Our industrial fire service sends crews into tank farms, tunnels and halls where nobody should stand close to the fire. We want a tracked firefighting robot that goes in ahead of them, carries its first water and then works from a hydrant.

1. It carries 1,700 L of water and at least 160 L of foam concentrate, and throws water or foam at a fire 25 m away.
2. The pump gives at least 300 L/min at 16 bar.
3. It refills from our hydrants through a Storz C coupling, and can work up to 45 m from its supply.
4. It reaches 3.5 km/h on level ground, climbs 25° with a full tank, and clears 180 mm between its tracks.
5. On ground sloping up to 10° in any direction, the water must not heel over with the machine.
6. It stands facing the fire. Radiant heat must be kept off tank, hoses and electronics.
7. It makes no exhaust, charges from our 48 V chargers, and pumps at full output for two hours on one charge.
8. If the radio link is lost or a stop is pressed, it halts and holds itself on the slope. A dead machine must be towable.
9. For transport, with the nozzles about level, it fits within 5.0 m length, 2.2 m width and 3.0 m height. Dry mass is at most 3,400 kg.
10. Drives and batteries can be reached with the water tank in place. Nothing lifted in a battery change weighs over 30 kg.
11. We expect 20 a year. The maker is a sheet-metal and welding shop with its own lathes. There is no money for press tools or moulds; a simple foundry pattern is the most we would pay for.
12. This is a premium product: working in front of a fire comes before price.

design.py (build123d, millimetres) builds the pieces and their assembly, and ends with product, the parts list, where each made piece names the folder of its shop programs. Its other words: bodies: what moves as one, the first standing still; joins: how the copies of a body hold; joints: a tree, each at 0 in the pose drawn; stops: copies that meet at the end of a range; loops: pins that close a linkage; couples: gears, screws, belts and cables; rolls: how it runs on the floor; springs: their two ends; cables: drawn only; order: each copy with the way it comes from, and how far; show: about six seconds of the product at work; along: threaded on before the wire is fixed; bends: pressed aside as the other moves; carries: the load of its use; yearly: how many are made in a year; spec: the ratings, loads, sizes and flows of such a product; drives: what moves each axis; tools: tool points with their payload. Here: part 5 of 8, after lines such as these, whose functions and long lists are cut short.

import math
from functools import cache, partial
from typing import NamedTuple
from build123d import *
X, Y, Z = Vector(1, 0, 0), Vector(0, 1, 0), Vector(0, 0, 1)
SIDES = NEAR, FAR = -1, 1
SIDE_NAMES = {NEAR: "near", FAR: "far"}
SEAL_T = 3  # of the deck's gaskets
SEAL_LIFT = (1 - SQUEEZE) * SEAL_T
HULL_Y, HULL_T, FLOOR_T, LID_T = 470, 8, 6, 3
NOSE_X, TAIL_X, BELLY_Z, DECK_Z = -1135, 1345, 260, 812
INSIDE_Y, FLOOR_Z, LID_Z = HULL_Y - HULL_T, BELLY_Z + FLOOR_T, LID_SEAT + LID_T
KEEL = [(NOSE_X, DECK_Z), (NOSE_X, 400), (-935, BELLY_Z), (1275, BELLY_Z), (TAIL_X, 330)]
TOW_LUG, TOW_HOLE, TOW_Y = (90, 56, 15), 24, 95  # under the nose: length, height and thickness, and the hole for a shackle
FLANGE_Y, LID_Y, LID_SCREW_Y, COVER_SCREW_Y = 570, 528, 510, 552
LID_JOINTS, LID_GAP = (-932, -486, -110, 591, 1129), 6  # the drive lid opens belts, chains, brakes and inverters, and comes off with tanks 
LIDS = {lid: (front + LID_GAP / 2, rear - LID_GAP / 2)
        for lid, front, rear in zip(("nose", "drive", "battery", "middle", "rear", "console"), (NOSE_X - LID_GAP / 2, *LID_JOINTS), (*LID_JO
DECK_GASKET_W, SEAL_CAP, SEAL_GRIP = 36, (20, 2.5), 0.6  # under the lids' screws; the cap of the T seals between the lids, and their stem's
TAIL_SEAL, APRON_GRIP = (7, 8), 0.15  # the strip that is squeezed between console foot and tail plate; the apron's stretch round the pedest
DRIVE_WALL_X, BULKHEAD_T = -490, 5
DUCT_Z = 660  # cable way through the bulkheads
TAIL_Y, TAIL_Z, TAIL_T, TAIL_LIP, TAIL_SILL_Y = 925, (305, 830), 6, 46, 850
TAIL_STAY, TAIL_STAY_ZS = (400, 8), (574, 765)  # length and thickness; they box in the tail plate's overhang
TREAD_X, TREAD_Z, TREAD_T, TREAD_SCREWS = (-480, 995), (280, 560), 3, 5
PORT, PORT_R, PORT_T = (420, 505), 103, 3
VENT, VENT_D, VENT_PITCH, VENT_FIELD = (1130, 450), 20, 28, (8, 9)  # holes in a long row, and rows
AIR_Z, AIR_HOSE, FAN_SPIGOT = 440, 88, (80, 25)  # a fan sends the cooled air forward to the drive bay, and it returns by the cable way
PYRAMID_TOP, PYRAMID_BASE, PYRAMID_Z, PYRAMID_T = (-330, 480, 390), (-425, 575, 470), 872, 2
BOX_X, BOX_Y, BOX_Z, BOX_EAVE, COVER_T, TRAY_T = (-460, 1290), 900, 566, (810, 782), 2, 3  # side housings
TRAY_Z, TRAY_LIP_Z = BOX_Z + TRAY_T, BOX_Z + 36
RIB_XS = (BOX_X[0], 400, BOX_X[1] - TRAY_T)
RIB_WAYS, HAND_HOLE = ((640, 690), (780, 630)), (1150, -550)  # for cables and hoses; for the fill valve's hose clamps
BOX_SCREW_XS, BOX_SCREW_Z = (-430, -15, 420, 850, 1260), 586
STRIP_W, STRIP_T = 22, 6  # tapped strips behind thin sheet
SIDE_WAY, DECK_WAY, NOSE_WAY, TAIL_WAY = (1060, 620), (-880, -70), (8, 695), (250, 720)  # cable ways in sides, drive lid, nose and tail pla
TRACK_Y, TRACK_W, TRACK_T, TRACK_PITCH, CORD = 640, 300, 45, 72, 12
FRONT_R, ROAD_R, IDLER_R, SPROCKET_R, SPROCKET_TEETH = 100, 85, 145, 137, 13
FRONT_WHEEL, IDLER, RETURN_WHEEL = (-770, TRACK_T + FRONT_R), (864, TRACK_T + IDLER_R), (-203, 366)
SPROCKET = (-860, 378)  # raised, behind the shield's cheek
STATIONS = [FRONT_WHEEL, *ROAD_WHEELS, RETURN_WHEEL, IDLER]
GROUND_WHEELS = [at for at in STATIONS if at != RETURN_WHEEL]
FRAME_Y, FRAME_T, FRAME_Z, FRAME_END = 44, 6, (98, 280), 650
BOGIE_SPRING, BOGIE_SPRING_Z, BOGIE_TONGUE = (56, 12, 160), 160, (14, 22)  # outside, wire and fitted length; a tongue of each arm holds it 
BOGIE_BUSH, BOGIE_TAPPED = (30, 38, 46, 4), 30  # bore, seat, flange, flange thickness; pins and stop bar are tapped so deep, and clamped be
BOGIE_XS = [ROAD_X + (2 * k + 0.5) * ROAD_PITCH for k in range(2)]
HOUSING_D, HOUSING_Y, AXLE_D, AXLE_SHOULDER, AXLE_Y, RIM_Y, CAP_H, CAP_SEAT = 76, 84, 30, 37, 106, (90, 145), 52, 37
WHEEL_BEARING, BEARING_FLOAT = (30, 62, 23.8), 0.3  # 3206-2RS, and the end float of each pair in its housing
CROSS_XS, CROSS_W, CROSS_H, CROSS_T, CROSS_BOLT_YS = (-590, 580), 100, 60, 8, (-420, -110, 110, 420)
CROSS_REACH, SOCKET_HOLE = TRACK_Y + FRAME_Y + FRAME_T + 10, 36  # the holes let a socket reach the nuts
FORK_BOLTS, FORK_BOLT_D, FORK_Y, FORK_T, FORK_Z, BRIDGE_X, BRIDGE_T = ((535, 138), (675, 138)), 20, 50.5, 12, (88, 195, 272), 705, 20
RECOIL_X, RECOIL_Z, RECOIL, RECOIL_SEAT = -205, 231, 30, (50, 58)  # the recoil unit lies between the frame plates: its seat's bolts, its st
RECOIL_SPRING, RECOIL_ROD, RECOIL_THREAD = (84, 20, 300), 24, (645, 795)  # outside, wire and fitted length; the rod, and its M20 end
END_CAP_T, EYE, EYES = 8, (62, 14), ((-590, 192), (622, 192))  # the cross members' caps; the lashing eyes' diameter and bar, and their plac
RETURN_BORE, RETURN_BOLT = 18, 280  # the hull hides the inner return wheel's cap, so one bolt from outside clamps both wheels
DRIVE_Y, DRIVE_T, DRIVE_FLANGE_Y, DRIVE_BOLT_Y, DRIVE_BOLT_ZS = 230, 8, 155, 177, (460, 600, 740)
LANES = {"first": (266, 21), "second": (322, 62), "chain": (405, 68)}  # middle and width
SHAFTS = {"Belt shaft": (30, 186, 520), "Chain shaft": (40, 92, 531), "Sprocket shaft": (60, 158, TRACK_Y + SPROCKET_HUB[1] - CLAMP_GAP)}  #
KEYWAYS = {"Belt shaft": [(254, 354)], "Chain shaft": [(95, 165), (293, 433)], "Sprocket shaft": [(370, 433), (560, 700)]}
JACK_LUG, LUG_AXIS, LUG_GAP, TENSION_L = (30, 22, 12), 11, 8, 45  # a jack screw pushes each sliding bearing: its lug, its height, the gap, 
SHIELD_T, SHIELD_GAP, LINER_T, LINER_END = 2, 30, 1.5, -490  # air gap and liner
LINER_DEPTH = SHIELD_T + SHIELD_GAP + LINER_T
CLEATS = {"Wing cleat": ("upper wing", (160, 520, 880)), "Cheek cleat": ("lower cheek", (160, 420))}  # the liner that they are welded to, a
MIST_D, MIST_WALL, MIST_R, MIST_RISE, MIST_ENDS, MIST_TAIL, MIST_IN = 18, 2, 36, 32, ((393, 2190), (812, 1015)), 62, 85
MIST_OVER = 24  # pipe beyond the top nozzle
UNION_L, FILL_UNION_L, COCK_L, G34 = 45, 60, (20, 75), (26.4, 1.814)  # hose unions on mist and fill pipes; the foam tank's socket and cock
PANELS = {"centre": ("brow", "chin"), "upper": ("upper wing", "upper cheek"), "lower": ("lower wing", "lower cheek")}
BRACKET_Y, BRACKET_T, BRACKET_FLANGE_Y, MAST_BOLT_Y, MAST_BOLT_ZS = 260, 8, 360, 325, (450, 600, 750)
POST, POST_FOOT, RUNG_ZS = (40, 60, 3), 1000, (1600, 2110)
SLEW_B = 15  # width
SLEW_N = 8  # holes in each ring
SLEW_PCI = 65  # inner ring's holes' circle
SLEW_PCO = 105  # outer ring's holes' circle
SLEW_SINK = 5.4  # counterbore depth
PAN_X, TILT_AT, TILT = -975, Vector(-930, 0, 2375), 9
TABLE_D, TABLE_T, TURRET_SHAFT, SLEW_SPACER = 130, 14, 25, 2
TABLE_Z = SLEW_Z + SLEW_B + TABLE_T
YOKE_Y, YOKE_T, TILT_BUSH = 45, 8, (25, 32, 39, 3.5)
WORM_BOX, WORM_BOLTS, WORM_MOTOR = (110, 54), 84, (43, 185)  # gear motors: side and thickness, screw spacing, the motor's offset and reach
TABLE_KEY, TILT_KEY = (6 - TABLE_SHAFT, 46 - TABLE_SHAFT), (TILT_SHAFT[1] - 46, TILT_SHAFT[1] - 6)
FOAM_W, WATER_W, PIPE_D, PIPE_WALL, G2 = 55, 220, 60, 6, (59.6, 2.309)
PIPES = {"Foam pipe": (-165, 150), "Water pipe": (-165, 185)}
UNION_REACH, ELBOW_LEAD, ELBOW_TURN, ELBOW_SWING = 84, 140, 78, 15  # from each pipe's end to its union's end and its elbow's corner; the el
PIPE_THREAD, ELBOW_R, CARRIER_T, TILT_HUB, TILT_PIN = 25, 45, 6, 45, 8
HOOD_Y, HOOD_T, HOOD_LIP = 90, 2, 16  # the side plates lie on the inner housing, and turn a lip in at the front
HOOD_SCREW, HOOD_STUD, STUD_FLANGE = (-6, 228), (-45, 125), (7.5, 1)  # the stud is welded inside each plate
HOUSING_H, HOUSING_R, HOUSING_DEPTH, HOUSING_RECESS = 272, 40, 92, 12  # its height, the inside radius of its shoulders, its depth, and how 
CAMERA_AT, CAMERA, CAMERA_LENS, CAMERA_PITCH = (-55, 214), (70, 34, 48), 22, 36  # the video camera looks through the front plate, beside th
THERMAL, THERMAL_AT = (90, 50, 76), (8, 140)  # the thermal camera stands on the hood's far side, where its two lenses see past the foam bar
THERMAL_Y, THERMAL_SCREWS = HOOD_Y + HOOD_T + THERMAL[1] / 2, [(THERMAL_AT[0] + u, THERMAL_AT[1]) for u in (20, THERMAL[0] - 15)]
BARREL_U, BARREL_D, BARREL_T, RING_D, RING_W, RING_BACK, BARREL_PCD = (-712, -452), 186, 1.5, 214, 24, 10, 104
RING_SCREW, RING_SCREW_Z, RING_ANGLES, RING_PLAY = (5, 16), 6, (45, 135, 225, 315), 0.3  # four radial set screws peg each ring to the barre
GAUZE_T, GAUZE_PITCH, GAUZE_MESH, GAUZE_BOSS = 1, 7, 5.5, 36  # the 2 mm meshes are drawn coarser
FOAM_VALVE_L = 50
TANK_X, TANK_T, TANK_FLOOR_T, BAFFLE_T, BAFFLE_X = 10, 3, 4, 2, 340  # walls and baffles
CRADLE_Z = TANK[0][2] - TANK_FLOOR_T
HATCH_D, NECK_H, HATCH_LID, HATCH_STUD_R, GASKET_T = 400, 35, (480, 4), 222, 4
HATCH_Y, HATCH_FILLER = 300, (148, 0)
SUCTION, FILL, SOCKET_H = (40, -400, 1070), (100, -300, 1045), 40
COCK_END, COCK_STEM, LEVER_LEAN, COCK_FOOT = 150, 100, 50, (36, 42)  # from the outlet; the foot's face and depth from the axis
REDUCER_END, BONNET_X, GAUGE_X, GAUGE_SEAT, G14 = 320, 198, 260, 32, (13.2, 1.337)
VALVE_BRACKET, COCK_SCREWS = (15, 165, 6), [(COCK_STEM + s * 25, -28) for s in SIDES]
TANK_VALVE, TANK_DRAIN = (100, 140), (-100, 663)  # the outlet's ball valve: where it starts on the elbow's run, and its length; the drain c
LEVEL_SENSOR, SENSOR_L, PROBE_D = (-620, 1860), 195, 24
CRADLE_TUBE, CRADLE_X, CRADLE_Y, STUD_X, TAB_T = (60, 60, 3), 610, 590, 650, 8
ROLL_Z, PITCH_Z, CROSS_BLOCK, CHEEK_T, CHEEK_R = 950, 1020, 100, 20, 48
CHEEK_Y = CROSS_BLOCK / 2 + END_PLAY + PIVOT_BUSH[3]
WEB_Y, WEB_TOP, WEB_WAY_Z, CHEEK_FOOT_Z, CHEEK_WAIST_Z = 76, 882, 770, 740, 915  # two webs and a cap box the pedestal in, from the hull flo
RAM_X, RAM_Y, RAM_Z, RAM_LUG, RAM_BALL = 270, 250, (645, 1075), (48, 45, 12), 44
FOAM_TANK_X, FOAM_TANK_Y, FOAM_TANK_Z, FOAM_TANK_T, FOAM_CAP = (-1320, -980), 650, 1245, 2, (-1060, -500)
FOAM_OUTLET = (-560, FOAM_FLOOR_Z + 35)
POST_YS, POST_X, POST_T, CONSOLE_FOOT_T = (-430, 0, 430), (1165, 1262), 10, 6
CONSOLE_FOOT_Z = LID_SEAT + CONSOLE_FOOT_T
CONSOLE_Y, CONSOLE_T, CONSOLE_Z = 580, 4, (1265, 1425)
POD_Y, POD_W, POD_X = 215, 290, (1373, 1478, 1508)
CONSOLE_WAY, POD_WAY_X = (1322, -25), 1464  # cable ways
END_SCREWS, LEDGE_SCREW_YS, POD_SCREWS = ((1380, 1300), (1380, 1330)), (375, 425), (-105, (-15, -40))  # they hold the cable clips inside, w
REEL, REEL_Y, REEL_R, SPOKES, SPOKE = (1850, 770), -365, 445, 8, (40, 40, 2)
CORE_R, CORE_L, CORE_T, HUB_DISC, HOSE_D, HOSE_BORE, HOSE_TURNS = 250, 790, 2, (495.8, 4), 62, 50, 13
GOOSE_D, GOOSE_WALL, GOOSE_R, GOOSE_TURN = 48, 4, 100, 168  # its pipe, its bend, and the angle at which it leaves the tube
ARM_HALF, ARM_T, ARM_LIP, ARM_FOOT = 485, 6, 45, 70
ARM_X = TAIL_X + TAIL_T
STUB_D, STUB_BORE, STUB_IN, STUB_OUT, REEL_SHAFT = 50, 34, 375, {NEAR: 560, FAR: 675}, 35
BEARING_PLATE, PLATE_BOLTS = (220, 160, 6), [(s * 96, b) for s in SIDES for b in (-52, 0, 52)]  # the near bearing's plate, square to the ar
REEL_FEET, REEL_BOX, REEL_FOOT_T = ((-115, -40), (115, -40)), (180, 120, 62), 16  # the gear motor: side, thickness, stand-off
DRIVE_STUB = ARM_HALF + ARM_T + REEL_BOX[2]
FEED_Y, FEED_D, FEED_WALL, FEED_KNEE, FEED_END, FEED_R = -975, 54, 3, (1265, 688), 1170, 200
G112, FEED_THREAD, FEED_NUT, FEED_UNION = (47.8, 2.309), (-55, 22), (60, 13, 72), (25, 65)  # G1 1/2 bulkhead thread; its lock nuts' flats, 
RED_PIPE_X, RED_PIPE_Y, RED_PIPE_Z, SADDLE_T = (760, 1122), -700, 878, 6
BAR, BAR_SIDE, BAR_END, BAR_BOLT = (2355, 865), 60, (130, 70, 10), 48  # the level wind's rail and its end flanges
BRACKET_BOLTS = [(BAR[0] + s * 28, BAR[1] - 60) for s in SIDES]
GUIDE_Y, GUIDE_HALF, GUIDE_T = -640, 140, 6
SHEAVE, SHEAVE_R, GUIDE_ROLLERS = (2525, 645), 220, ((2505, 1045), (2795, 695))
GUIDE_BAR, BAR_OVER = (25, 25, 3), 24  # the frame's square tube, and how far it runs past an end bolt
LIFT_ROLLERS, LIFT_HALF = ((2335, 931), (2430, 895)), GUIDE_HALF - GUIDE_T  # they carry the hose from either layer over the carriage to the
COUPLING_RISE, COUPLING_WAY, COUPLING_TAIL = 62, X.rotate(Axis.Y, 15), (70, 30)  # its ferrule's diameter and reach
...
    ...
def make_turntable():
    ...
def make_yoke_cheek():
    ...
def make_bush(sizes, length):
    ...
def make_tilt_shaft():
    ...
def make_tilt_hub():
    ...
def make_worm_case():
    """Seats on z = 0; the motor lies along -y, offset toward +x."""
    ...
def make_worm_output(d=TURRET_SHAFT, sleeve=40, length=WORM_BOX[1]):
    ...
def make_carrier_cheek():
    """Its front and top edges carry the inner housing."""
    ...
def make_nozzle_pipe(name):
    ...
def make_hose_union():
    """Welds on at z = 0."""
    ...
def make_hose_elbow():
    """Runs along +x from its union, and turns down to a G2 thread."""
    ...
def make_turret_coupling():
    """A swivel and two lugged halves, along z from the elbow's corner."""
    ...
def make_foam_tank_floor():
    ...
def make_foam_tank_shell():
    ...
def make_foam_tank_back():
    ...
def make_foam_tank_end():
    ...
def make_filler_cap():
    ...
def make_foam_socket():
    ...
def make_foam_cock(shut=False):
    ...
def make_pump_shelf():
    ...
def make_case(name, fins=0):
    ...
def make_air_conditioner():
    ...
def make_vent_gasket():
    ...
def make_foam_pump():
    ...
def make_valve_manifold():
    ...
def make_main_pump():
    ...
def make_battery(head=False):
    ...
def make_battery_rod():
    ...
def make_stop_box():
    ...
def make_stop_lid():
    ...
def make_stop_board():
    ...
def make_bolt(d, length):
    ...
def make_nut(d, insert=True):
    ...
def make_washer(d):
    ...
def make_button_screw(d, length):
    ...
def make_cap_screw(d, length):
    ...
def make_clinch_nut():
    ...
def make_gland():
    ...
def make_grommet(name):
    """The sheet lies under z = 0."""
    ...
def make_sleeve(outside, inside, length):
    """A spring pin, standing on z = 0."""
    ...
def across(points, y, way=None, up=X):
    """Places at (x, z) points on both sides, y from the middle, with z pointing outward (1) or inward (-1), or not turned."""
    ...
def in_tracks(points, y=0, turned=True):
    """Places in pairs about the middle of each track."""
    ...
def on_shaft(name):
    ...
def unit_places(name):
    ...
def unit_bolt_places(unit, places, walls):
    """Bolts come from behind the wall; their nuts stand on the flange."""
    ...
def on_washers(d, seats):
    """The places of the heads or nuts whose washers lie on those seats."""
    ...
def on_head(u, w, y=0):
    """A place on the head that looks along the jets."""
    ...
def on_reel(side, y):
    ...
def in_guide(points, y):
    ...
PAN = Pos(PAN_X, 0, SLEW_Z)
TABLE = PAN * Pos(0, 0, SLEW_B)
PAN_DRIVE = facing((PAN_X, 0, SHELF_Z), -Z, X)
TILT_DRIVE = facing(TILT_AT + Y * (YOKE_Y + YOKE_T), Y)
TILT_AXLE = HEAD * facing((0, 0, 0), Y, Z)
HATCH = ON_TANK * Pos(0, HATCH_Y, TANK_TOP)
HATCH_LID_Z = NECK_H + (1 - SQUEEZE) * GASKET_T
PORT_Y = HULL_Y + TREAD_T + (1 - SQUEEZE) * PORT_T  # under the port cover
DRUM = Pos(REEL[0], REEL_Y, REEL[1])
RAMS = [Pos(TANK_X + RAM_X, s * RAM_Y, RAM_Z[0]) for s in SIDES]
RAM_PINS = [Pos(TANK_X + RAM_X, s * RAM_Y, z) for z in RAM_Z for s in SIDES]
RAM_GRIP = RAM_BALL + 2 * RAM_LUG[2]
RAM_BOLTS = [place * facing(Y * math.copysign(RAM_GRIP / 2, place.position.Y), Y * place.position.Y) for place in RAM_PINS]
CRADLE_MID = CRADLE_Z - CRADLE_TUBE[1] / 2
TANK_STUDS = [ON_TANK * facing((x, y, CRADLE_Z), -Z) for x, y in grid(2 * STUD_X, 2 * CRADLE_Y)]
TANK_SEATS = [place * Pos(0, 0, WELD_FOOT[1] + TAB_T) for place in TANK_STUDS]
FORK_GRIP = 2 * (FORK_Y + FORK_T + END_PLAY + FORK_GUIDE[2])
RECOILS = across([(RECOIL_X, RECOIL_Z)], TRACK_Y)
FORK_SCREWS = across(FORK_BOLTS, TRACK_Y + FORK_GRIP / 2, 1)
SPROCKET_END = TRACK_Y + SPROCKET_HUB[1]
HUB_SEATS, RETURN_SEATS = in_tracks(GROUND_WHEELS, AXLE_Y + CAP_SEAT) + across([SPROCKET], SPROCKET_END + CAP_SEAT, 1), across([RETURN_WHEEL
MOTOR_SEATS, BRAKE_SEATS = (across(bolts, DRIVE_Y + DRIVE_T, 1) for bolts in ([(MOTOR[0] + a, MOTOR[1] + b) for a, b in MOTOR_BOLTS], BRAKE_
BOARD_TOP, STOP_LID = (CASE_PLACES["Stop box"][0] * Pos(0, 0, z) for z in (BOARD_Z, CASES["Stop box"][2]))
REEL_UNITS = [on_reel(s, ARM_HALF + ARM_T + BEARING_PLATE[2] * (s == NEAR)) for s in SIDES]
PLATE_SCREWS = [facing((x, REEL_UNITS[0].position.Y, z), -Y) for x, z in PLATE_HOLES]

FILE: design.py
FEED_PORT = facing((FEED_END, COVER_T - BOX_Y, FEED_KNEE[1]), -Y, X)
GUIDE_OUT = GUIDE_HALF + GUIDE_T + GUIDE_BAR[0]
CLIP = facing((COUPLING[0], GUIDE_Y - GUIDE_HALF - GUIDE_T, COUPLING[1]), Y, COUPLING_WAY)
RUNNERS = {("Sheave", "Sheave spindle"): [SHEAVE], ("Guide roller", "Roller spindle"): GUIDE_ROLLERS[:1], ("Keeper roller", "Keeper spindle"): GUIDE_ROLLERS[1:], ("Lift roller", "Lift spindle"): LIFT_ROLLERS}
JACKS = [facing(at + Y * s * (wall + out * LUG_AXIS), way, (Y * s * out).cross(way))
         for s in SIDES for wall, out in ((DRIVE_Y, -1), (HULL_Y + DRIVE_T, 1)) for at, way in map(jack_point, ("Chain shaft", "Belt shaft"))]
BEARINGS = {"Belt bearing": "Belt shaft", "Chain bearing": "Chain shaft", "Sprocket bearing": "Sprocket shaft"}
SLOTTED = ("Belt bearing", "Chain bearing")  # their bolts slide in slots, on washers
BEARING_SEATS = {name: unit_bolt_places(SHAFT_AT[shaft][1], unit_places(shaft), (DRIVE_T, HULL_T) * 2) for name, shaft in BEARINGS.items()}
PANEL_LIST = [("centre", 0, "Centre"), *((panel, s, f"{SIDE_NAMES[s].title()} {panel}") for s in SIDES for panel in ("upper", "lower"))]
LINERS = {facet: f"{facet.capitalize()} liner" for facet in PANELS["upper"] + PANELS["lower"]}
TREAD_PLATES = {NEAR: "Tread plate", FAR: "Far tread plate"}
DECK_LIDS = [lid for lid in LIDS if lid != "console"]
PIVOTS = [facing((TANK_X, 0, ROLL_Z), X, Z), facing((TANK_X, 0, PITCH_Z), Y, Z)]

HOOD_BOLTS, HOOD_STUDS = ([HEAD * place for place in across([at], y, way)] for at, y, way in ((HOOD_SCREW, HOOD_Y + HOOD_T, 1), (HOOD_STUD, HOOD_Y, -1)))
ELBOWS = [HEAD * Pos(PIPES[name][1], 0, w) * Rot(-ELBOW_SWING, 0, 0) for name, w in (("Foam pipe", FOAM_W), ("Water pipe", WATER_W))]
SHIELD_MIST = [mist_line(s)[0] * Pos(a, 0, 0) for s in SIDES for a in MIST_STATIONS]

PLACES = {
    "Bulkhead": [Pos(x, 0, 0) for x in BULKHEAD_XS], "Tow lug": [on_slope(*KEEL[1:3], 0.35) * Pos(s * TOW_Y, 0) for s in SIDES],
    "Side rib": [Pos(x + TRAY_T * (s == NEAR), 0, 0) * Rot(0, 0, 90 - 90 * s) for s in SIDES for x in RIB_XS],
    **{name: [place] for name, place in zip(TREAD_PLATES.values(), across([(0, 0)], HULL_Y + TREAD_T / 2))},
    "Port gasket": across([(0, 0)], HULL_Y + TREAD_T + PORT_T / 2), "Port cover": across([(0, 0)], PORT_Y + PORT_T / 2),
    "Tread screw": across(TREAD_HOLES, HULL_Y + TREAD_T, 1), "Port screw": across(PORT_HOLES, PORT_Y + PORT_T, 1),
    "Lid screw": [place for lid in DECK_LIDS for place in lid_screws(lid)], "Foot screw": lid_screws("console"), "Cover screw": COVER_SCREWS,
    "Slope gasket": [SLOPE], "Slope cover": [SLOPE * Pos(0, 0, SEAL_LIFT)], "Slope knob": [KNOB], "Knob nut": bolted([KNOB], PYRAMID_T),
    "Slope screw": SLOPE_SCREWS, "Slope nut": bolted(SLOPE_SCREWS, SEAL_LIFT + 2 * PYRAMID_T),
    "Deck gasket": across([(0, DECK_Z)], LID_SCREW_Y), "Pedestal apron": [Pos(TANK_X, 0, PYRAMID_Z)], "Pedestal cap": [Pos(TANK_X, 0, WEB_TOP)],
    **{name: [Pos(LID_JOINTS[k], 0, z) for k in joints] for name, joints, z in (("Lid seal", (0, 1, 3), LID_Z), ("Pyramid seal", (2,), 0), ("Foot seal", (4,), LID_Z))},
    "Cover strip": across([(0, BOX_SCREW_Z)], BOX_Y - COVER_T - TRAY_T - STRIP_T / 2, 1) + [EAVES[s] * Pos(0, 0, -COVER_T - STRIP_T / 2) for s in SIDES],
    "Tail stay": across([(0, z) for z in TAIL_STAY_ZS], HULL_Y + TAIL_STAY[0] / 2),
    "Bearing cover": across([(0, 0)], HULL_Y + DRIVE_T / 2), "Window bolt": across(WINDOW_HOLES, HULL_Y + DRIVE_T, 1),
    "Deck grommet": [Pos(*DECK_WAY, LID_Z)], "Nose grommet": [facing((NOSE_X + FLOOR_T, *NOSE_WAY), X)], "Reel grommet": [facing((ARM_X, *TAIL_WAY), X)],
    "Side grommet": across([SIDE_WAY], HULL_Y, 1) + across([(TANK_X, WEB_WAY_Z)], WEB_Y + HULL_T, 1)[1:], "Tail grommet": [facing((ARM_X, *at), X) for at in RIB_WAYS],
    "Rib grommet": [facing((x, s * y, z), -X) if x > 0 else facing((x + TRAY_T, s * y, z), X) for s in SIDES for x in RIB_XS for y, z in RIB_WAYS],
    "Duct grommet": [facing((x + BULKHEAD_T, 0, DUCT_Z), X) for x in BULKHEAD_XS], "Tray plug": [Pos(*HAND_HOLE, TRAY_Z)], "Pod grommet": [place * Pos(0, 0, -CONSOLE_T) * Rot(180, 0, 0) for place in POD_WAYS],
    "Foot grommet": [Pos(*CONSOLE_WAY, CONSOLE_FOOT_Z)], "Console grommet": [Pos(*CONSOLE_WAY, CONSOLE_Z[0] + CONSOLE_T)],
    "Cross member": [Pos(x, 0, BELLY_Z - CROSS_H / 2) * TUBES["Cross member"].place for x in CROSS_XS], "Cross bolt": CROSS_BOLTS, "Cross nut": bolted(CROSS_BOLTS, FLOOR_T + CROSS_T),
    "End cap": across([(x, BELLY_Z) for x in CROSS_XS], CROSS_REACH + END_CAP_T / 2), "Lashing eye": across(EYES, CROSS_REACH + END_CAP_T, 1),
    "Frame plate": in_tracks([(0, 0)], FRAME_Y + FRAME_T / 2, False), "Fork cheek": in_tracks([(0, 0)], FORK_Y + FORK_T / 2, False),
    **{name: across([(0, 0)], TRACK_Y) for name in ("Track beam", "Fork bridge", "Track")},
    "Frame spacer": [place * TUBES["Frame spacer"].place for place in across(FORK_BOLTS, TRACK_Y)],
    "Fork bolt": FORK_SCREWS, "Fork nut": bolted(FORK_SCREWS, FORK_GRIP), "Fork guide": in_tracks(FORK_BOLTS, FRAME_Y + FRAME_T),
    "Recoil seat": RECOILS, "Recoil rod": RECOILS, "Recoil spring": [place * facing(X * SPRING_XS[0], X) for place in RECOILS], "Seat bolt": in_tracks([(RECOIL_X, RECOIL_Z)], FRAME_Y + FRAME_T),
    "Jack nut": [facing((x, s * TRACK_Y, RECOIL_Z), way) for s in SIDES for x, way in ((BRIDGE_X, -X), (BRIDGE_X + BRIDGE_T, X))],
    "Bogie arm": [place * Rot(0, 0, 180 * (k % 2 == 0)) for k, place in enumerate(across(BOGIE_PINS, TRACK_Y))], "Bogie boss": across(BOGIE_PINS, TRACK_Y, 1), "Bogie pin": across(BOGIE_PINS, TRACK_Y, 1),
    "Bogie bush": [place * Rot(180, 0, 0) for place in in_tracks(BOGIE_PINS, BOSS_Y)], "Bogie bolt": in_tracks(BOGIE_PINS, FRAME_Y + FRAME_T),
    "Bogie spring": [place * facing(X * -BOGIE_SPRING[2] / 2, X) for place in across([(x, BOGIE_SPRING_Z) for x in BOGIE_XS], TRACK_Y)],
    "Bogie stop": across(BOGIE_STOPS, TRACK_Y, 1), "Stop bolt": in_tracks(BOGIE_STOPS, FRAME_Y + FRAME_T),
    "Wheel housing": across(STATIONS, TRACK_Y, 1), "Wheel axle": across(GROUND_WHEELS, TRACK_Y, 1), "Return axle": across([RETURN_WHEEL], TRACK_Y, 1),
    **{f"Wheel bearing {ring} ring": in_tracks(STATIONS, HOUSING_Y - WHEEL_BEARING[2]) for ring in ("inner", "outer")},
    "Front wheel": in_tracks(STATIONS[:1]), "Road wheel": in_tracks(STATIONS[1:-1]), "Idler wheel": in_tracks(STATIONS[-1:]),
    "Hub cap": in_tracks(GROUND_WHEELS, AXLE_Y) + across([RETURN_WHEEL], TRACK_Y + AXLE_Y, 1) + across([SPROCKET], SPROCKET_END, 1),
    "Hub washer": HUB_SEATS, "Hub bolt": on_washers(16, HUB_SEATS),
    "Return cap": across([RETURN_WHEEL], TRACK_Y - AXLE_Y, -1), "Return washer": RETURN_SEATS, "Return bolt": on_washers(16, RETURN_SEATS),
    "Sprocket plate": across([SPROCKET], TRACK_Y), "Sprocket hub": across([SPROCKET], TRACK_Y, 1, Z),
    **{name: on_shaft(name) for name in SHAFTS}, "Brake key": on_shaft("Chain shaft"), "Belt key": on_shaft("Belt shaft"), "Brake drum": on_shaft("Chain shaft"),
    "Pinion key": on_shaft("Chain shaft"), "Chain wheel key": on_shaft("Sprocket shaft"), "Sprocket key": on_shaft("Sprocket shaft"),
    **{f"{name} {part}": unit_places(shaft) for name, shaft in BEARINGS.items() for part in ("housing", "ring")},
    **{f"{name} {part}": places for name, (heads, nuts) in BEARING_SEATS.items() for part, places in (("bolt", on_washers(14, heads) if name in SLOTTED else heads), ("nut", nuts))},
    **{f"{name} washer": BEARING_SEATS[name][0] for name in SLOTTED},
    "Motor pulley": across([MOTOR], LANES["first"][0]), "First pulley": across([BELT_SHAFT], LANES["first"][0]), "First belt": across([(0, 0)], LANES["first"][0]),
    "Second pinion": across([BELT_SHAFT], LANES["second"][0]), "Second pulley": across([CHAIN_SHAFT], LANES["second"][0]), "Second belt": across([(0, 0)], LANES["second"][0]),
    "Chain pinion": across([CHAIN_SHAFT], LANES["chain"][0]), "Chain wheel": across([SPROCKET], LANES["chain"][0]), "Chain": across([(0, 0)], LANES["chain"][0]),
    "Motor case": across([MOTOR], DRIVE_Y, 1, Z), "Motor rotor": across([MOTOR], DRIVE_Y, 1, Z), "Motor washer": MOTOR_SEATS, "Motor bolt": on_washers(10, MOTOR_SEATS),
    "Brake plate": across([CHAIN_SHAFT], 0, 1), "Brake washer": BRAKE_SEATS, "Brake bolt": on_washers(10, BRAKE_SEATS), "Drive bolt": DRIVE_BOLTS, "Drive shim": across([(DRIVE_WALL_X, 0)], DRIVE_BOLT_Y),
    **{name: [place * Pos(0, 0, z) for place in JACKS] for name, z in (("Jack lug", LUG_GAP), ("Tension nut", LUG_GAP + JACK_LUG[2]), ("Tension bolt", TENSION_L))},
    **CASE_PLACES, **{kind: case_screws(*names) for kind, names in FIXINGS.items()}, "Unit nut": bolted(case_screws(*FIXINGS["Unit bolt"]), FOOT_T + TRAY_T),
    "Battery module": [place * Pos(0, 0, k * BATTERY[2]) for place in STACKS for k in range(BATTERY_TIERS - 1)], "Head module": [place * Pos(0, 0, (BATTERY_TIERS - 1) * BATTERY[2]) for place in STACKS],
    "Battery rod": BATTERY_RODS, "Battery nut": [place * Pos(0, 0, FLOOR_T + BATTERY_TIERS * BATTERY[2]) for place in BATTERY_RODS],
    "Stop board": [BOARD_TOP], "Board screw": [BOARD_TOP * Pos(x, y, BOARD[2]) for x, y in BOARD_HOLES], "Cable gland": [CASE_PLACES["Stop box"][0] * place for place in GLANDS],
    "Stop lid": [STOP_LID], "Stop lid screw": [STOP_LID * Pos(x, y, STOP_WALL) for x, y in STOP_POSTS],
    "Vent gasket": [facing((VENT[0], -INSIDE_Y, VENT[1]), Y)], "Air grommet": [facing((x + BULKHEAD_T, 0, AIR_Z), X) for x in BULKHEAD_XS[:2]],
    **{name: [TUBES[name].place] for name in ("Ram beam", "Mast beam", "Mast strut", "Fill pipe", "Guide rung")},
    **{name: [Pos(0, s * POST_Y, 0) * TUBES[name].place for s in SIDES] for name in ("Mast post", "Mast link")},
    "Mast rung": [Pos(meet(BROW, LINER_DEPTH + 40, y=0, z=z)) * TUBES["Mast rung"].place for z in RUNG_ZS],
    "Mast stay": [Tube(*(sided(v, s) for v in TUBES["Mast stay"][:3]), None).place for s in SIDES],
    "Mast bolt": MAST_BOLTS, "Nut strip": across([(NOSE_X + FLOOR_T, 0)], MAST_BOLT_Y),
    **{name: [liner_place(facet, s) for s in SIDES] for facet, name in LINERS.items()},
    **{name: cleat_places(name) for name in CLEATS}, "Liner screw": liner_screws(),
    "Shield spacer": shield_points(SHIELD_T + SHIELD_GAP), "Shield screw": shield_points(0),
    "Mist union": [mist_line(s)[0] * facing(MIST_PATH[-1], -Z) for s in SIDES],
    "Mist pipe": [mist_line(s)[0] for s in SIDES], "Mist cap": [mist_line(s)[0] * facing((-MIST_OVER, 0, MIST_RISE), -X) for s in SIDES],
    "Mist nozzle": SHIELD_MIST + [ON_TANK * place for place in TANK_MIST], "Mist screw": bolted(SHIELD_MIST, SHIELD_T), "Mist plug": [ON_TANK * TANK_MIST[0] * facing((-20, 0, MIST_RISE), -X)],
    "Slew spacer": [PAN], **{f"Slew {ring} ring": [PAN * Rot(0, 0, 180 / SLEW_N)] for ring in ("inner", "outer")}, "Turntable": [TABLE], "Pan motor": [PAN_DRIVE], "Pan output": [PAN_DRIVE],
    "Slew screw": [PAN * Pos(*hole, SLEW_B - SLEW_SINK) for hole in slew_holes(SLEW_PCO)], "Table screw": [TABLE * Pos(*hole, TABLE_T) for hole in slew_holes(SLEW_PCI)],
    "Yoke cheek": across([(PAN_X, TABLE_Z)], YOKE_Y + YOKE_T / 2), "Tilt bush": across([(TILT_AT.X, TILT_AT.Z)], YOKE_Y, 1),
    "Tilt motor": [TILT_DRIVE * facing(Z * WORM_BOX[1], -Z)], "Tilt output": [TILT_AXLE * Pos(0, 0, YOKE_Y + YOKE_T)],
    "Worm screw": [drive * Pos(a, b, WORM_BOX[1]) for drive in (PAN_DRIVE, TILT_DRIVE) for a, b in grid(WORM_BOLTS, WORM_BOLTS)],
    "Turret key": [TABLE, TILT_AXLE * Pos(0, 0, TILT_KEY[0] - TABLE_KEY[0])], "Tilt shaft": [TILT_AXLE], "Tilt hub": [TILT_AXLE], "Tilt pin": [HEAD * facing((-TILT_HUB / 2, 0, 0), X)],
    "Carrier cheek": [HEAD * Pos(0, s * (PIPE_D + CARRIER_T) / 2, 0) for s in SIDES], "Hood housing": [HEAD * HOUSING], "Hood front": [HEAD * HOUSING],
    "Hood side": [HEAD], "Far hood side": [HEAD],
    "Foam pipe": [HEAD * facing((0, 0, FOAM_W), X)], "Water pipe": [HEAD * facing((0, 0, WATER_W), X)],
    "Hose union": [place * facing((0, 0, 0), X) for place in ELBOWS], "Hose elbow": ELBOWS, **{name: [place * TAIL for place in ELBOWS] for name in ("Turret coupling", "Hose ferrule")},
    "Hood screw": HOOD_BOLTS, "Hood stud": HOOD_STUDS, "Hood nut": bolted(HOOD_BOLTS, 2 * HOOD_T) + [place * Pos(0, 0, HOOD_T) for place in HOOD_STUDS],
    "Thermal camera": [HEAD * Pos(THERMAL_AT[0], THERMAL_Y, THERMAL_AT[1])], "Video camera": [HEAD * HOUSING * Pos(HOUSING_RECESS + HOOD_T, *CAMERA_AT)],
    "Camera screw": [HEAD * facing((u, HOOD_Y, w), -Y) for u, w in THERMAL_SCREWS], "Lens screw": [HEAD * HOUSING * facing((HOUSING_RECESS, *at), -X) for at in CAMERA_SCREWS],
    "Water nozzle": [on_head(PIPES["Water pipe"][0], WATER_W)], "Foam valve": [on_head(PIPES["Foam pipe"][0], FOAM_W)], "Foam nozzle": [on_head(PIPES["Foam pipe"][0] - FOAM_VALVE_L, FOAM_W)],
    "Barrel flange": [on_head(BARREL_U[1], FOAM_W)], "Foam barrel": [on_head(BARREL_U[1], FOAM_W)], "Barrel ring": [on_head(BARREL_U[0], FOAM_W) * Rot(180, 0, 0)],
    "Ring screw": [on_head(BARREL_U[1], FOAM_W) * Pos(0, 0, z) * place for z in (0, BARREL_L - 2 * RING_SCREW_Z) for place in RING_SCREWS],
    "Foam screen": [on_head(BARREL_U[0] + GAUZE_T, FOAM_W)], "Barrel screw": [on_head(BARREL_U[1], FOAM_W) * Pos(*hole) for hole in BARREL_BOLTS],
    **{name: [ON_TANK] for name in ("Tank floor", "Tank roof", "Roof strip", "Tank front", "Tank rear", "Swirl plate")}, **{name: [ON_TANK * Rot(0, 0, a) for a in (0, 180)] for name in ("Tank side", "Long baffle")},
    "Cross baffle": [ON_TANK * Pos(s * BAFFLE_X, 0, 0) for s in SIDES], "Hatch neck": [HATCH], "Hatch gasket": [HATCH * Pos(0, 0, HATCH_LID_Z - GASKET_T)], "Hatch lid": [HATCH * Pos(0, 0, HATCH_LID_Z)],
    "Hatch stud": [HATCH * Pos(*at) for at in HATCH_STUDS], "Wing nut": [HATCH * Pos(*at, HATCH_LID_Z + HATCH_LID[1]) * Rot(0, 0, 45 + 90 * k) for k, at in enumerate(HATCH_STUDS)],
    **{name: [HATCH * Pos(*at, HATCH_LID_Z + HATCH_LID[1])] for name, at in (("Breather", (0, 0)), ("Hatch filler", HATCH_FILLER))},
    "Tank stud": TANK_STUDS, "Tank washer": TANK_SEATS, "Tank nut": on_washers(12, TANK_SEATS),
    "Tank socket": [ON_TANK * Pos(x, y, CRADLE_Z - SOCKET_H) for x, y, _ in (SUCTION, FILL)], "Level sensor": [ON_TANK * on_tank_wall(X, *LEVEL_SENSOR)],
    "Suction elbow": [ON_TANK * Pos(*SUCTION[:2], CRADLE_Z - SOCKET_H)], "Fill strainer": [ON_TANK * Pos(*FILL[:2], CRADLE_Z - SOCKET_H)],
    "Tank valve": [ON_TANK * facing(Vector(SUCTION) + X * TANK_VALVE[0], X, Y)],
    **{name: [GEAR] for name in ("Valve bracket", "Fill cock", "Pressure reducer")}, "Cock lever": [GEAR * Pos(COCK_STEM, 0, 0) * Rot(LEVER_LEAN, 0, 0)], "Pressure gauge": [GEAR * Pos(GAUGE_X, 0, GAUGE_SEAT)],
    "Cock screw": [GEAR * facing((x, -COCK_FOOT[0] - VALVE_BRACKET[2], z), -Y) for x, z in COCK_SCREWS],
    **{name: [ON_TANK * facing((*TANK_DRAIN, CRADLE_Z - down), -Z, Y)] for name, down in (("Drain socket", 0), ("Drain cock", COCK_L[0]))},
    "Cradle side": [Pos(TANK_X, s * CRADLE_Y, CRADLE_MID) * TUBES["Cradle side"].place for s in SIDES],
    "Cradle end": [Pos(TANK_X + s * (CRADLE_X - CRADLE_TUBE[0] / 2), 0, CRADLE_MID) * TUBES["Cradle end"].place for s in SIDES],
    "Cradle arm": [Pos(TANK_X + h * RAM_X, 0, CRADLE_MID) * Rot(0, 0, 90 - 90 * s) * TUBES["Cradle arm"].place for s in SIDES for h in SIDES],
    "Cradle rib": across([(TANK_X, 0)], CHEEK_Y + CHEEK_T / 2), "Cradle tab": [Pos(TANK_X, s * CRADLE_Y, 0) * Rot(0, 0, 90 - 90 * h) for s in SIDES for h in SIDES],
    "Pedestal cheek": [Pos(TANK_X + s * (CHEEK_Y + CHEEK_T / 2), 0, 0) for s in SIDES], "Pedestal web": across([(TANK_X, 0)], WEB_Y + HULL_T / 2), "Pivot cross": [Pos(TANK_X, 0, ROLL_Z)],
    "Pivot pin": PIVOTS, "Cross pin": [place * facing(Y * -CROSS_BLOCK / 2, Y) for place in PIVOTS], "Pivot boss": across([(TANK_X, PITCH_Z)], CHEEK_Y + CHEEK_T / 2, 1),
    "Cradle tie": [Pos(TANK_X + s * RAM_X, 0, CRADLE_MID) * TUBES["Cradle tie"].place for s in SIDES],
    "Pivot bush": [facing(Vector(TANK_X, 0, z) + way * s * CHEEK_Y, way * s) for z, way in ((ROLL_Z, X), (PITCH_Z, Y)) for s in SIDES],
    "Ram case": RAMS, "Ram rod": RAMS, "Ram gaiter": RAMS, "Ram ball": RAM_PINS, "Ram bolt": RAM_BOLTS, "Ram nut": bolted(RAM_BOLTS, RAM_GRIP),
    "Ram lug": [place * Pos(0, h * (RAM_BALL + RAM_LUG[2]) / 2, 0) * Rot(0, 180 * (k > 1), 0) for k, place in enumerate(RAM_PINS) for h in SIDES],
    "Foam tank end": across([(0, 0)], FOAM_TANK_Y - 4), "Filler cap": [Pos(*FOAM_CAP, FOAM_TANK_Z)],
    **{name: [facing((FOAM_TANK_X[1] + out, *FOAM_OUTLET), X, Z)] for name, out in (("Foam socket", 0), ("Foam cock", COCK_L[0]))}, "Foam tank screw": FOAM_TANK_SCREWS, "Foam tank nut": bolted(FOAM_TANK_SCREWS, 2 * LID_T),
    "Console post": [Pos(0, y, 0) for y in POST_YS], "Console end": across([(0, 0)], CONSOLE_Y + CONSOLE_T / 2), "Console pod": across([(0, 0)], POD_Y),

    "Console strip": [facing((x, 0, CONSOLE_Z[0] + CONSOLE_T + STRIP_T / 2), Z, Y) for x in CONSOLE_STRIP_XS], "Floor screw": FLOOR_SCREWS,
    "Clip screw": across(END_SCREWS, CONSOLE_Y + CONSOLE_T, 1) + LEDGE_SCREWS + POD_SCREW_PLACES[NEAR] + POD_SCREW_PLACES[FAR],
    "Near reel arm": [Pos(0, REEL_Y - ARM_HALF, 0)], "Far reel arm": [Pos(0, REEL_Y + ARM_HALF, 0)], "Arm bolt": ARM_BOLTS, "Arm nut": bolted(ARM_BOLTS, ARM_T + TAIL_T),
    "Reel bearing housing": REEL_UNITS, "Reel bearing ring": REEL_UNITS, **dict(zip(("Reel bearing bolt", "Reel bearing nut"), unit_bolt_places("UCF210", REEL_UNITS, (BEARING_PLATE[2], ARM_T)))),
    "Bearing plate": [Pos(0, REEL_Y - ARM_HALF - ARM_T, 0)], "Plate bolt": PLATE_SCREWS, "Plate nut": bolted(PLATE_SCREWS, BEARING_PLATE[2] + ARM_T),
    **{name: [DRUM * Pos(0, s * (CORE_L + SPOKE[0]) / 2, 0) * Rot(0, (k + shift) * 360 / SPOKES, 0) * TUBES[name].place for s in SIDES for k in range(SPOKES)] for name, shift in (("Spoke", 0), ("Reel rim", 0.5))},
    "Reel core": [on_reel(FAR, -CORE_L / 2)], "Hose": [on_reel(FAR, 0)], "Hub disc": [on_reel(s, CORE_L / 2 - HUB_DISC[1]) for s in SIDES],
    "Water stub": [on_reel(NEAR, 0)], "Drive stub": [on_reel(FAR, 0)], "Reel key": [on_reel(FAR, 0)], "Reel motor": REEL_UNITS[1:], "Reel output": [on_reel(FAR, DRIVE_STUB)],
    "Reel motor bolt": [REEL_UNITS[1] * Pos(a, -b, REEL_BOX[2] + REEL_FOOT_T) for a, b in REEL_FEET],
    "Reel motor nut": bolted([REEL_UNITS[1] * Pos(a, -b) for a, b in REEL_FEET], ARM_T), "Guide nut": bolted(in_guide([GUIDE_TIE, GUIDE_FOOT], GUIDE_HALF), 0),
    "Swivel rotor": [on_reel(NEAR, STUB_OUT[NEAR])], "Swivel body": [facing((REEL[0], REEL_Y - STUB_OUT[NEAR], REEL[1]), -Y, FEED_SLOPE)],
    "Feed elbow": [FEED_PORT], "Feed nut": [FEED_PORT, *bolted([FEED_PORT], HULL_T)], "Feed union": bolted([FEED_PORT], -FEED_THREAD[0] - FEED_UNION[0]),
    "Fill elbow": [facing((RED_PIPE_X[1], RED_PIPE_Y, DECK_Z + COVER_T), Z, -X)],
    "Pipe saddle": [Pos(RED_PIPE_X[0] + 140, RED_PIPE_Y, 0)], "Fill union": [facing(TUBES["Fill pipe"].start, -X)],
    "Reel tube": [on_reel(FAR, 0) * Rot(0, 0, GOOSE_TURN) * TUBES["Reel tube"].place], "Gooseneck": [on_reel(FAR, 0) * GOOSENECK], "Bracket bolt": in_guide([*BRACKET_BOLTS, *LIFT_ROLLERS], GUIDE_HALF + GUIDE_T),
    "Bar bolt": [facing((BAR[0] + h * BAR_BOLT, REEL_Y + s * (ARM_HALF + ARM_T), BAR[1]), s * Y) for s in SIDES for h in SIDES],
    "Sheave bracket": [Pos(0, GUIDE_Y + s * (GUIDE_HALF + GUIDE_T / 2), 0) for s in SIDES],
    **{name: [Pos(0, GUIDE_Y + s * (GUIDE_HALF + GUIDE_T + GUIDE_BAR[0] / 2), 0) * TUBES[name].place for s in SIDES] for name in GUIDE_HOLES},
    **{name: in_guide(points, 0)[len(points):] for names, points in RUNNERS.items() for name in names},
    "Guide bolt": in_guide([SHEAVE, GUIDE_TIE, GUIDE_FOOT, GUIDE_ROLLERS[0]], GUIDE_OUT) + in_guide([COUPLING], GUIDE_OUT)[:1],
    "Coupling clip": [CLIP], "Hose coupling": [CLIP * facing(Z * COUPLING_RISE, X)]}


def placed(name, piece):
    return [place * piece for place in PLACES.get(name, [Location()])]


if __name__ == "__main__":
    assembly = Compound(children=[
        *placed("Hull floor", make_hull_floor()),  # Hull floor
        *placed("Near hull side", make_hull_side(NEAR)),  # Near hull side
        *placed("Far hull side", make_hull_side(FAR)),  # Far hull side
        *placed("Bulkhead", make_bulkhead()),  # Bulkhead
        *placed("Tow lug", make_tow_lug()),  # Tow lug
        *placed("Tail plate", make_tail_plate()),  # Tail plate
        *placed("Tail stay", make_tail_stay()),  # Tail stay
        *placed("Nose lid", make_lid("nose")),  # Nose lid
        *placed("Drive lid", make_lid("drive")),  # Drive lid
        *placed("Battery lid", make_lid("battery")),  # Battery lid
        *placed("Middle lid", make_lid("middle")),  # Middle lid
        *placed("Rear lid", make_lid("rear")),  # Rear lid
        *placed("Lid screw", make_button_screw(8, 16)),  # Lid screw
        *placed("Deck gasket", make_deck_gasket()),  # Deck gasket
        *placed("Nose seal", make_end_seal(NOSE_X, NOSE_X + FLOOR_T, LID_SCREW_Y - DECK_GASKET_W / 2, SEAL_T)),  # Nose seal
        *placed("Tail seal", make_end_seal(TAIL_X - LID_GAP, TAIL_X - LID_GAP + TAIL_SEAL[0], LID_Y, TAIL_SEAL[1])),  # Tail seal
        *placed("Lid seal", make_lid_seal()),  # Lid seal
        *placed("Foot seal", make_lid_seal(CONSOLE_FOOT_T - LID_T)),  # Foot seal
        *placed("Pyramid seal", make_pyramid_seal()),  # Pyramid seal
        *placed("Pyramid", make_pyramid("middle")),  # Pyramid
        *placed("Pyramid front", make_pyramid("battery")),  # Pyramid front
        *placed("Slope cover", make_slope_cover()),  # Slope cover
        *placed("Slope knob", make_slope_knob()),  # Slope knob
        *placed("Knob nut", make_nut(6)),  # Knob nut
        *placed("Slope gasket", make_slope_cover(gasket=True)),  # Slope gasket
        *placed("Slope nut", make_clinch_nut()),  # Slope nut
        *placed("Slope screw", make_button_screw(6, 12)),  # Slope screw
        *placed("Tread plate", make_tread_plate(NEAR)),  # Tread plate
        *placed("Far tread plate", make_tread_plate(FAR)),  # Far tread plate
        *placed("Tread screw", make_button_screw(6, 12)),  # Tread screw
        *placed("Port gasket", make_port_disc(PORT_R)),  # Port gasket
        *placed("Port cover", make_port_disc(PORT_R - 10)),  # Port cover
        *placed("Port screw", make_button_screw(6, 16)),  # Port screw
        *placed("Near side tray", make_side_tray(NEAR)),  # Near side tray
        *placed("Far side tray", make_side_tray(FAR)),  # Far side tray
        *placed("Side rib", make_side_rib()),  # Side rib
        *placed("Cover strip", make_strip(*BOX_X, BOX_SCREW_XS)),  # Cover strip
        *placed("Near side cover", make_side_cover(NEAR)),  # Near side cover
        *placed("Far side cover", make_side_cover(FAR)),  # Far side cover
        *placed("Cover screw", make_button_screw(6, 12)),  # Cover screw
        *placed("Deck grommet", make_grommet("Deck grommet")),  # Deck grommet
        *placed("Nose grommet", make_grommet("Nose grommet")),  # Nose grommet
        *placed("Reel grommet", make_grommet("Reel grommet")),  # Reel grommet
        *placed("Side grommet", make_grommet("Side grommet")),  # Side grommet
        *placed("Rib grommet", make_grommet("Rib grommet")),  # Rib grommet
        *placed("Tail grommet", make_grommet("Tail grommet")),  # Tail grommet
        *placed("Duct grommet", make_grommet("Duct grommet")),  # Duct grommet
        *placed("Air grommet", make_grommet("Air grommet")),  # Air grommet
        *placed("Tray plug", make_grommet("Tray plug")),  # Tray plug
        *placed("Cross member", make_cross_member()),  # Cross member
        *placed("Cross bolt", make_bolt(16, 40)),  # Cross bolt
        *placed("Cross nut", make_nut(16)),  # Cross nut
        *placed("End cap", make_end_cap()),  # End cap
        *placed("Lashing eye", make_lashing_eye()),  # Lashing eye
        *placed("Frame plate", make_frame_plate()),  # Frame plate
        *placed("Bogie arm", make_bogie_arm()),  # Bogie arm
        *placed("Bogie boss", make_bogie_boss()),  # Bogie boss
        *placed("Bogie bush", make_bush(BOGIE_BUSH, 25)),  # Bogie bush
        *placed("Bogie pin", make_bogie_pin()),  # Bogie pin
        *placed("Bogie bolt", make_bolt(16, 30)),  # Bogie bolt
        *placed("Bogie spring", make_spring(*BOGIE_SPRING)),  # Bogie spring
        *placed("Bogie stop", make_bogie_stop()),  # Bogie stop
        *placed("Stop bolt", make_bolt(10, 30)),  # Stop bolt
        *placed("Frame spacer", make_tube("Frame spacer")),  # Frame spacer
        *placed("Track beam", make_track_beam()),  # Track beam
        *placed("Fork cheek", make_fork_cheek()),  # Fork cheek
        *placed("Fork bridge", make_fork_bridge()),  # Fork bridge
        *placed("Fork guide", make_fork_guide()),  # Fork guide
        *placed("Fork bolt", make_bolt(FORK_BOLT_D, 160)),  # Fork bolt
        *placed("Fork nut", make_nut(FORK_BOLT_D)),  # Fork nut
        *placed("Recoil seat", make_recoil_seat()),  # Recoil seat
        *placed("Recoil rod", make_recoil_rod()),  # Recoil rod
        *placed("Recoil spring", make_spring(*RECOIL_SPRING)),  # Recoil spring
        *placed("Seat bolt", make_bolt(20, 30)),  # Seat bolt
        *placed("Jack nut", make_nut(20, insert=False)),  # Jack nut
        *placed("Wheel housing", make_wheel_housing()),  # Wheel housing
        *placed("Wheel bearing outer ring", make_bearing_ring(inner=False)),  # Wheel bearing outer ring
        *placed("Wheel bearing inner ring", make_bearing_ring(inner=True)),  # Wheel bearing inner ring
        *placed("Wheel axle", make_wheel_axle()),  # Wheel axle
        *placed("Front wheel", make_wheel(FRONT_R)),  # Front wheel
        *placed("Road wheel", make_wheel(ROAD_R)),  # Road wheel
        *placed("Idler wheel", make_wheel(IDLER_R)),  # Idler wheel
        *placed("Hub cap", make_hub_cap()),  # Hub cap
        *placed("Hub washer", make_washer(16)),  # Hub washer
        *placed("Hub bolt", make_bolt(16, 65)),  # Hub bolt
        *placed("Return axle", make_wheel_axle(hollow=True)),  # Return axle
        *placed("Return cap", make_hub_cap(tapped=True)),  # Return cap
        *placed("Return washer", make_washer(16)),  # Return washer
        *placed("Return bolt", make_bolt(16, RETURN_BOLT)),  # Return bolt
        *placed("Sprocket plate", make_sprocket_plate()),  # Sprocket plate
        *placed("Sprocket hub", make_sprocket_hub()),  # Sprocket hub
        *placed("Track", make_track()),  # Track
        *placed("Near drive plate", make_drive_plate(NEAR)),  # Near drive plate
        *placed("Far drive plate", make_drive_plate(FAR)),  # Far drive plate
        *placed("Drive bolt", make_bolt(8, 16)),  # Drive bolt
        *placed("Drive shim", make_drive_shim()),  # Drive shim
        *placed("Jack lug", make_jack_lug()),  # Jack lug
        *placed("Tension bolt", make_bolt(10, TENSION_L)),  # Tension bolt
        *placed("Tension nut", make_nut(10, insert=False)),  # Tension nut
        *placed("Bearing cover", make_bearing_cover()),  # Bearing cover
        *placed("Window bolt", make_bolt(8, 16)),  # Window bolt
        *placed("Sprocket shaft", make_shaft("Sprocket shaft")),  # Sprocket shaft
        *placed("Chain shaft", make_shaft("Chain shaft")),  # Chain shaft
        *placed("Belt shaft", make_shaft("Belt shaft")),  # Belt shaft
        *placed("Sprocket key", make_key(60, KEYWAYS["Sprocket shaft"][1])),  # Sprocket key
        *placed("Chain wheel key", make_key(60, KEYWAYS["Sprocket shaft"][0])),  # Chain wheel key
        *placed("Pinion key", make_key(40, KEYWAYS["Chain shaft"][1])),  # Pinion key
        *placed("Belt key", make_key(30, KEYWAYS["Belt shaft"][0])),  # Belt key
        *placed("Brake key", make_key(40, KEYWAYS["Chain shaft"][0])),  # Brake key
        *placed("Sprocket bearing housing", make_unit_housing("UCF212")),  # Sprocket bearing housing
        *placed("Sprocket bearing ring", make_unit_ring("UCF212")),  # Sprocket bearing ring
        *placed("Sprocket bearing bolt", make_bolt(16, 50)),  # Sprocket bearing bolt
        *placed("Sprocket bearing nut", make_nut(16)),  # Sprocket bearing nut
        *placed("Chain bearing housing", make_unit_housing("UCFL208")),  # Chain bearing housing
        *placed("Chain bearing ring", make_unit_ring("UCFL208")),  # Chain bearing ring
        *placed("Chain bearing washer", make_washer(14)),  # Chain bearing washer
        *placed("Chain bearing bolt", make_bolt(14, 45)),  # Chain bearing bolt
        *placed("Chain bearing nut", make_nut(14)),  # Chain bearing nut
        *placed("Belt bearing housing", make_unit_housing("UCFL206")),  # Belt bearing housing
        *placed("Belt bearing ring", make_unit_ring("UCFL206")),  # Belt bearing ring
        *placed("Belt bearing washer", make_washer(14)),  # Belt bearing washer
        *placed("Belt bearing bolt", make_bolt(14, 45)),  # Belt bearing bolt
        *placed("Belt bearing nut", make_nut(14)),  # Belt bearing nut
        *placed("Motor case", make_motor_case()),  # Motor case
        *placed("Motor rotor", make_motor_rotor()),  # Motor rotor
        *placed("Motor washer", make_washer(10)),  # Motor washer
        *placed("Motor bolt", make_bolt(10, 30)),  # Motor bolt
        *placed("Motor pulley", make_pulley("first", 0, 30)),  # Motor pulley
        *placed("First pulley", make_pulley("first", 1, 30)),  # First pulley
        *placed("First belt", make_belt("first")),  # First belt
        *placed("Second pinion", make_pulley("second", 0, 30)),  # Second pinion
        *placed("Second pulley", make_pulley("second", 1, 40)),  # Second pulley
        *placed("Second belt", make_belt("second")),  # Second belt
        *placed("Chain pinion", make_chain_wheel(0, 40)),  # Chain pinion
        *placed("Chain wheel", make_chain_wheel(1, 60)),  # Chain wheel
        *placed("Chain", make_chain()),  # Chain
        *placed("Brake plate", make_brake_plate()),  # Brake plate
        *placed("Brake drum", make_brake_drum()),  # Brake drum
        *placed("Brake washer", make_washer(10)),  # Brake washer
        *placed("Brake bolt", make_bolt(10, 30)),  # Brake bolt
        *placed("Battery module", make_battery()),  # Battery module
        *placed("Head module", make_battery(head=True)),  # Head module
        *placed("Battery rod", make_battery_rod()),  # Battery rod
        *placed("Battery nut", make_nut(8)),  # Battery nut
        *placed("Power box", make_case("Power box")),  # Power box
        *placed("Air conditioner", make_air_conditioner()),  # Air conditioner
        *placed("Vent gasket", make_vent_gasket()),  # Vent gasket
        *placed("Duct fan", make_case("Duct fan")),  # Duct fan
        *placed("Converter", make_case("Converter", fins=6)),  # Converter
        *placed("Controller", make_case("Controller")),  # Controller
        *placed("Computer", make_case("Computer", fins=8)),  # Computer
        *placed("Traction inverter", make_case("Traction inverter", fins=7)),  # Traction inverter
        *placed("Pump inverter", make_case("Pump inverter", fins=9)),  # Pump inverter
        *placed("Charge socket", make_case("Charge socket")),  # Charge socket
        *placed("Main switch", make_case("Main switch")),  # Main switch
        *placed("Fuse box", make_case("Fuse box")),  # Fuse box
        *placed("Brake release", make_case("Brake release")),  # Brake release
        *placed("Stop box", make_stop_box()),  # Stop box
        *placed("Cable gland", make_gland()),  # Cable gland
        *placed("Stop lid", make_stop_lid()),  # Stop lid
        *placed("Stop lid screw", make_cap_screw(4, 12)),  # Stop lid screw
        *placed("Stop board", make_stop_board()),  # Stop board
        *placed("Board screw", make_cap_screw(4, 8)),  # Board screw
        *placed("Pump shelf", make_pump_shelf()),  # Pump shelf
        *placed("Main pump", make_main_pump()),  # Main pump
        *placed("Foam pump", make_foam_pump()),  # Foam pump
        *placed("Fill valve", make_case("Fill valve")),  # Fill valve
        *placed("Valve manifold", make_valve_manifold()),  # Valve manifold
        *placed("Unit screw", make_cap_screw(6, 10)),  # Unit screw
        *placed("Unit bolt", make_cap_screw(6, 16)),  # Unit bolt
        *placed("Unit nut", make_nut(6)),  # Unit nut
        *placed("Foam tank floor", make_foam_tank_floor()),  # Foam tank floor
        *placed("Foam tank shell", make_foam_tank_shell()),  # Foam tank shell
        *placed("Foam tank back", make_foam_tank_back()),  # Foam tank back
        *placed("Foam tank end", make_foam_tank_end()),  # Foam tank end
        *placed("Filler cap", make_filler_cap()),  # Filler cap
        *placed("Foam socket", make_foam_socket()),  # Foam socket
        *placed("Foam cock", make_foam_cock()),  # Foam cock
        *placed("Foam tank screw", make_button_screw(6, 16)),  # Foam tank screw
        *placed("Foam tank nut", make_nut(6)),  # Foam tank nut
        *placed("Near mast bracket", make_mast_bracket(NEAR)),  # Near mast bracket
        *placed("Far mast bracket", make_mast_bracket(FAR)),  # Far mast bracket
        *placed("Mast bolt", make_bolt(12, 30)),  # Mast bolt
        *placed("Nut strip", make_nut_strip()),  # Nut strip
        *placed("Mast post", make_tube("Mast post")),  # Mast post
        *placed("Mast rung", make_tube("Mast rung")),  # Mast rung
        *placed("Mast link", make_tube("Mast link")),  # Mast link
        *placed("Mast beam", make_tube("Mast beam")),  # Mast beam
        *placed("Mast strut", make_tube("Mast strut")),  # Mast strut
        *placed("Mast stay", make_tube("Mast stay")),  # Mast stay
        *placed("Turret shelf", make_turret_shelf()),  # Turret shelf
        *placed("Centre liner", make_centre_liner()),  # Centre liner
        *placed("Upper cheek liner", make_side_liner("upper cheek")),  # Upper cheek liner
        *placed("Upper wing liner", make_side_liner("upper wing")),  # Upper wing liner
        *placed("Lower cheek liner", make_side_liner("lower cheek")),  # Lower cheek liner
        *placed("Lower wing liner", make_side_liner("lower wing")),  # Lower wing liner
        *placed("Wing cleat", make_cleat("Wing cleat")),  # Wing cleat
        *placed("Cheek cleat", make_cleat("Cheek cleat")),  # Cheek cleat
        *placed("Liner screw", make_button_screw(6, 10)),  # Liner screw
        *placed("Shield spacer", make_shield_spacer()),  # Shield spacer
        *placed("Centre shield", make_shield_panel("centre")),  # Centre shield
        *placed("Near upper shield", make_shield_panel("upper", NEAR)),  # Near upper shield
        *placed("Far upper shield", make_shield_panel("upper", FAR)),  # Far upper shield
        *placed("Near lower shield", make_shield_panel("lower", NEAR)),  # Near lower shield
        *placed("Far lower shield", make_shield_panel("lower", FAR)),  # Far lower shield
        *placed("Shield screw", make_button_screw(8, 16)),  # Shield screw
        *placed("Mist pipe", make_mist_pipe()),  # Mist pipe
        *placed("Mist cap", make_mist_cap()),  # Mist cap
        *placed("Mist nozzle", make_mist_nozzle()),  # Mist nozzle
        *placed("Mist screw", make_button_screw(6, 12)),  # Mist screw
        *placed("Mist plug", make_mist_plug()),  # Mist plug
        *placed("Mist union", make_mist_union()),  # Mist union
        *placed("Slew spacer", make_slew_spacer()),  # Slew spacer
        *placed("Slew outer ring", make_slew_outer_ring()),  # Slew outer ring
        *placed("Slew inner ring", make_slew_inner_ring()),  # Slew inner ring
        *placed("Slew screw", make_cap_screw(5, 20)),  # Slew screw
        *placed("Turntable", make_turntable()),  # Turntable
        *placed("Table screw", make_cap_screw(5, 25)),  # Table screw
        *placed("Yoke cheek", make_yoke_cheek()),  # Yoke cheek
        *placed("Tilt bush", make_bush(TILT_BUSH, YOKE_T)),  # Tilt bush
        *placed("Pan motor", make_worm_case()),  # Pan motor
        *placed("Pan output", make_worm_output()),  # Pan output
        *placed("Tilt motor", make_worm_case()),  # Tilt motor
        *placed("Tilt output", make_worm_output()),  # Tilt output
        *placed("Worm screw", make_cap_screw(6, 60)),  # Worm screw
        *placed("Turret key", make_key(TURRET_SHAFT, TABLE_KEY)),  # Turret key
        *placed("Tilt shaft", make_tilt_shaft()),  # Tilt shaft
        *placed("Tilt hub", make_tilt_hub()),  # Tilt hub
        *placed("Tilt pin", make_sleeve(TILT_PIN, 5, TILT_HUB)),  # Tilt pin
        *placed("Carrier cheek", make_carrier_cheek()),  # Carrier cheek
        *placed("Foam pipe", make_nozzle_pipe("Foam pipe")),  # Foam pipe
        *placed("Water pipe", make_nozzle_pipe("Water pipe")),  # Water pipe
        *placed("Hose elbow", make_hose_elbow()),  # Hose elbow
        *placed("Hose union", make_hose_union()),  # Hose union
        *placed("Turret coupling", make_turret_coupling()),  # Turret coupling
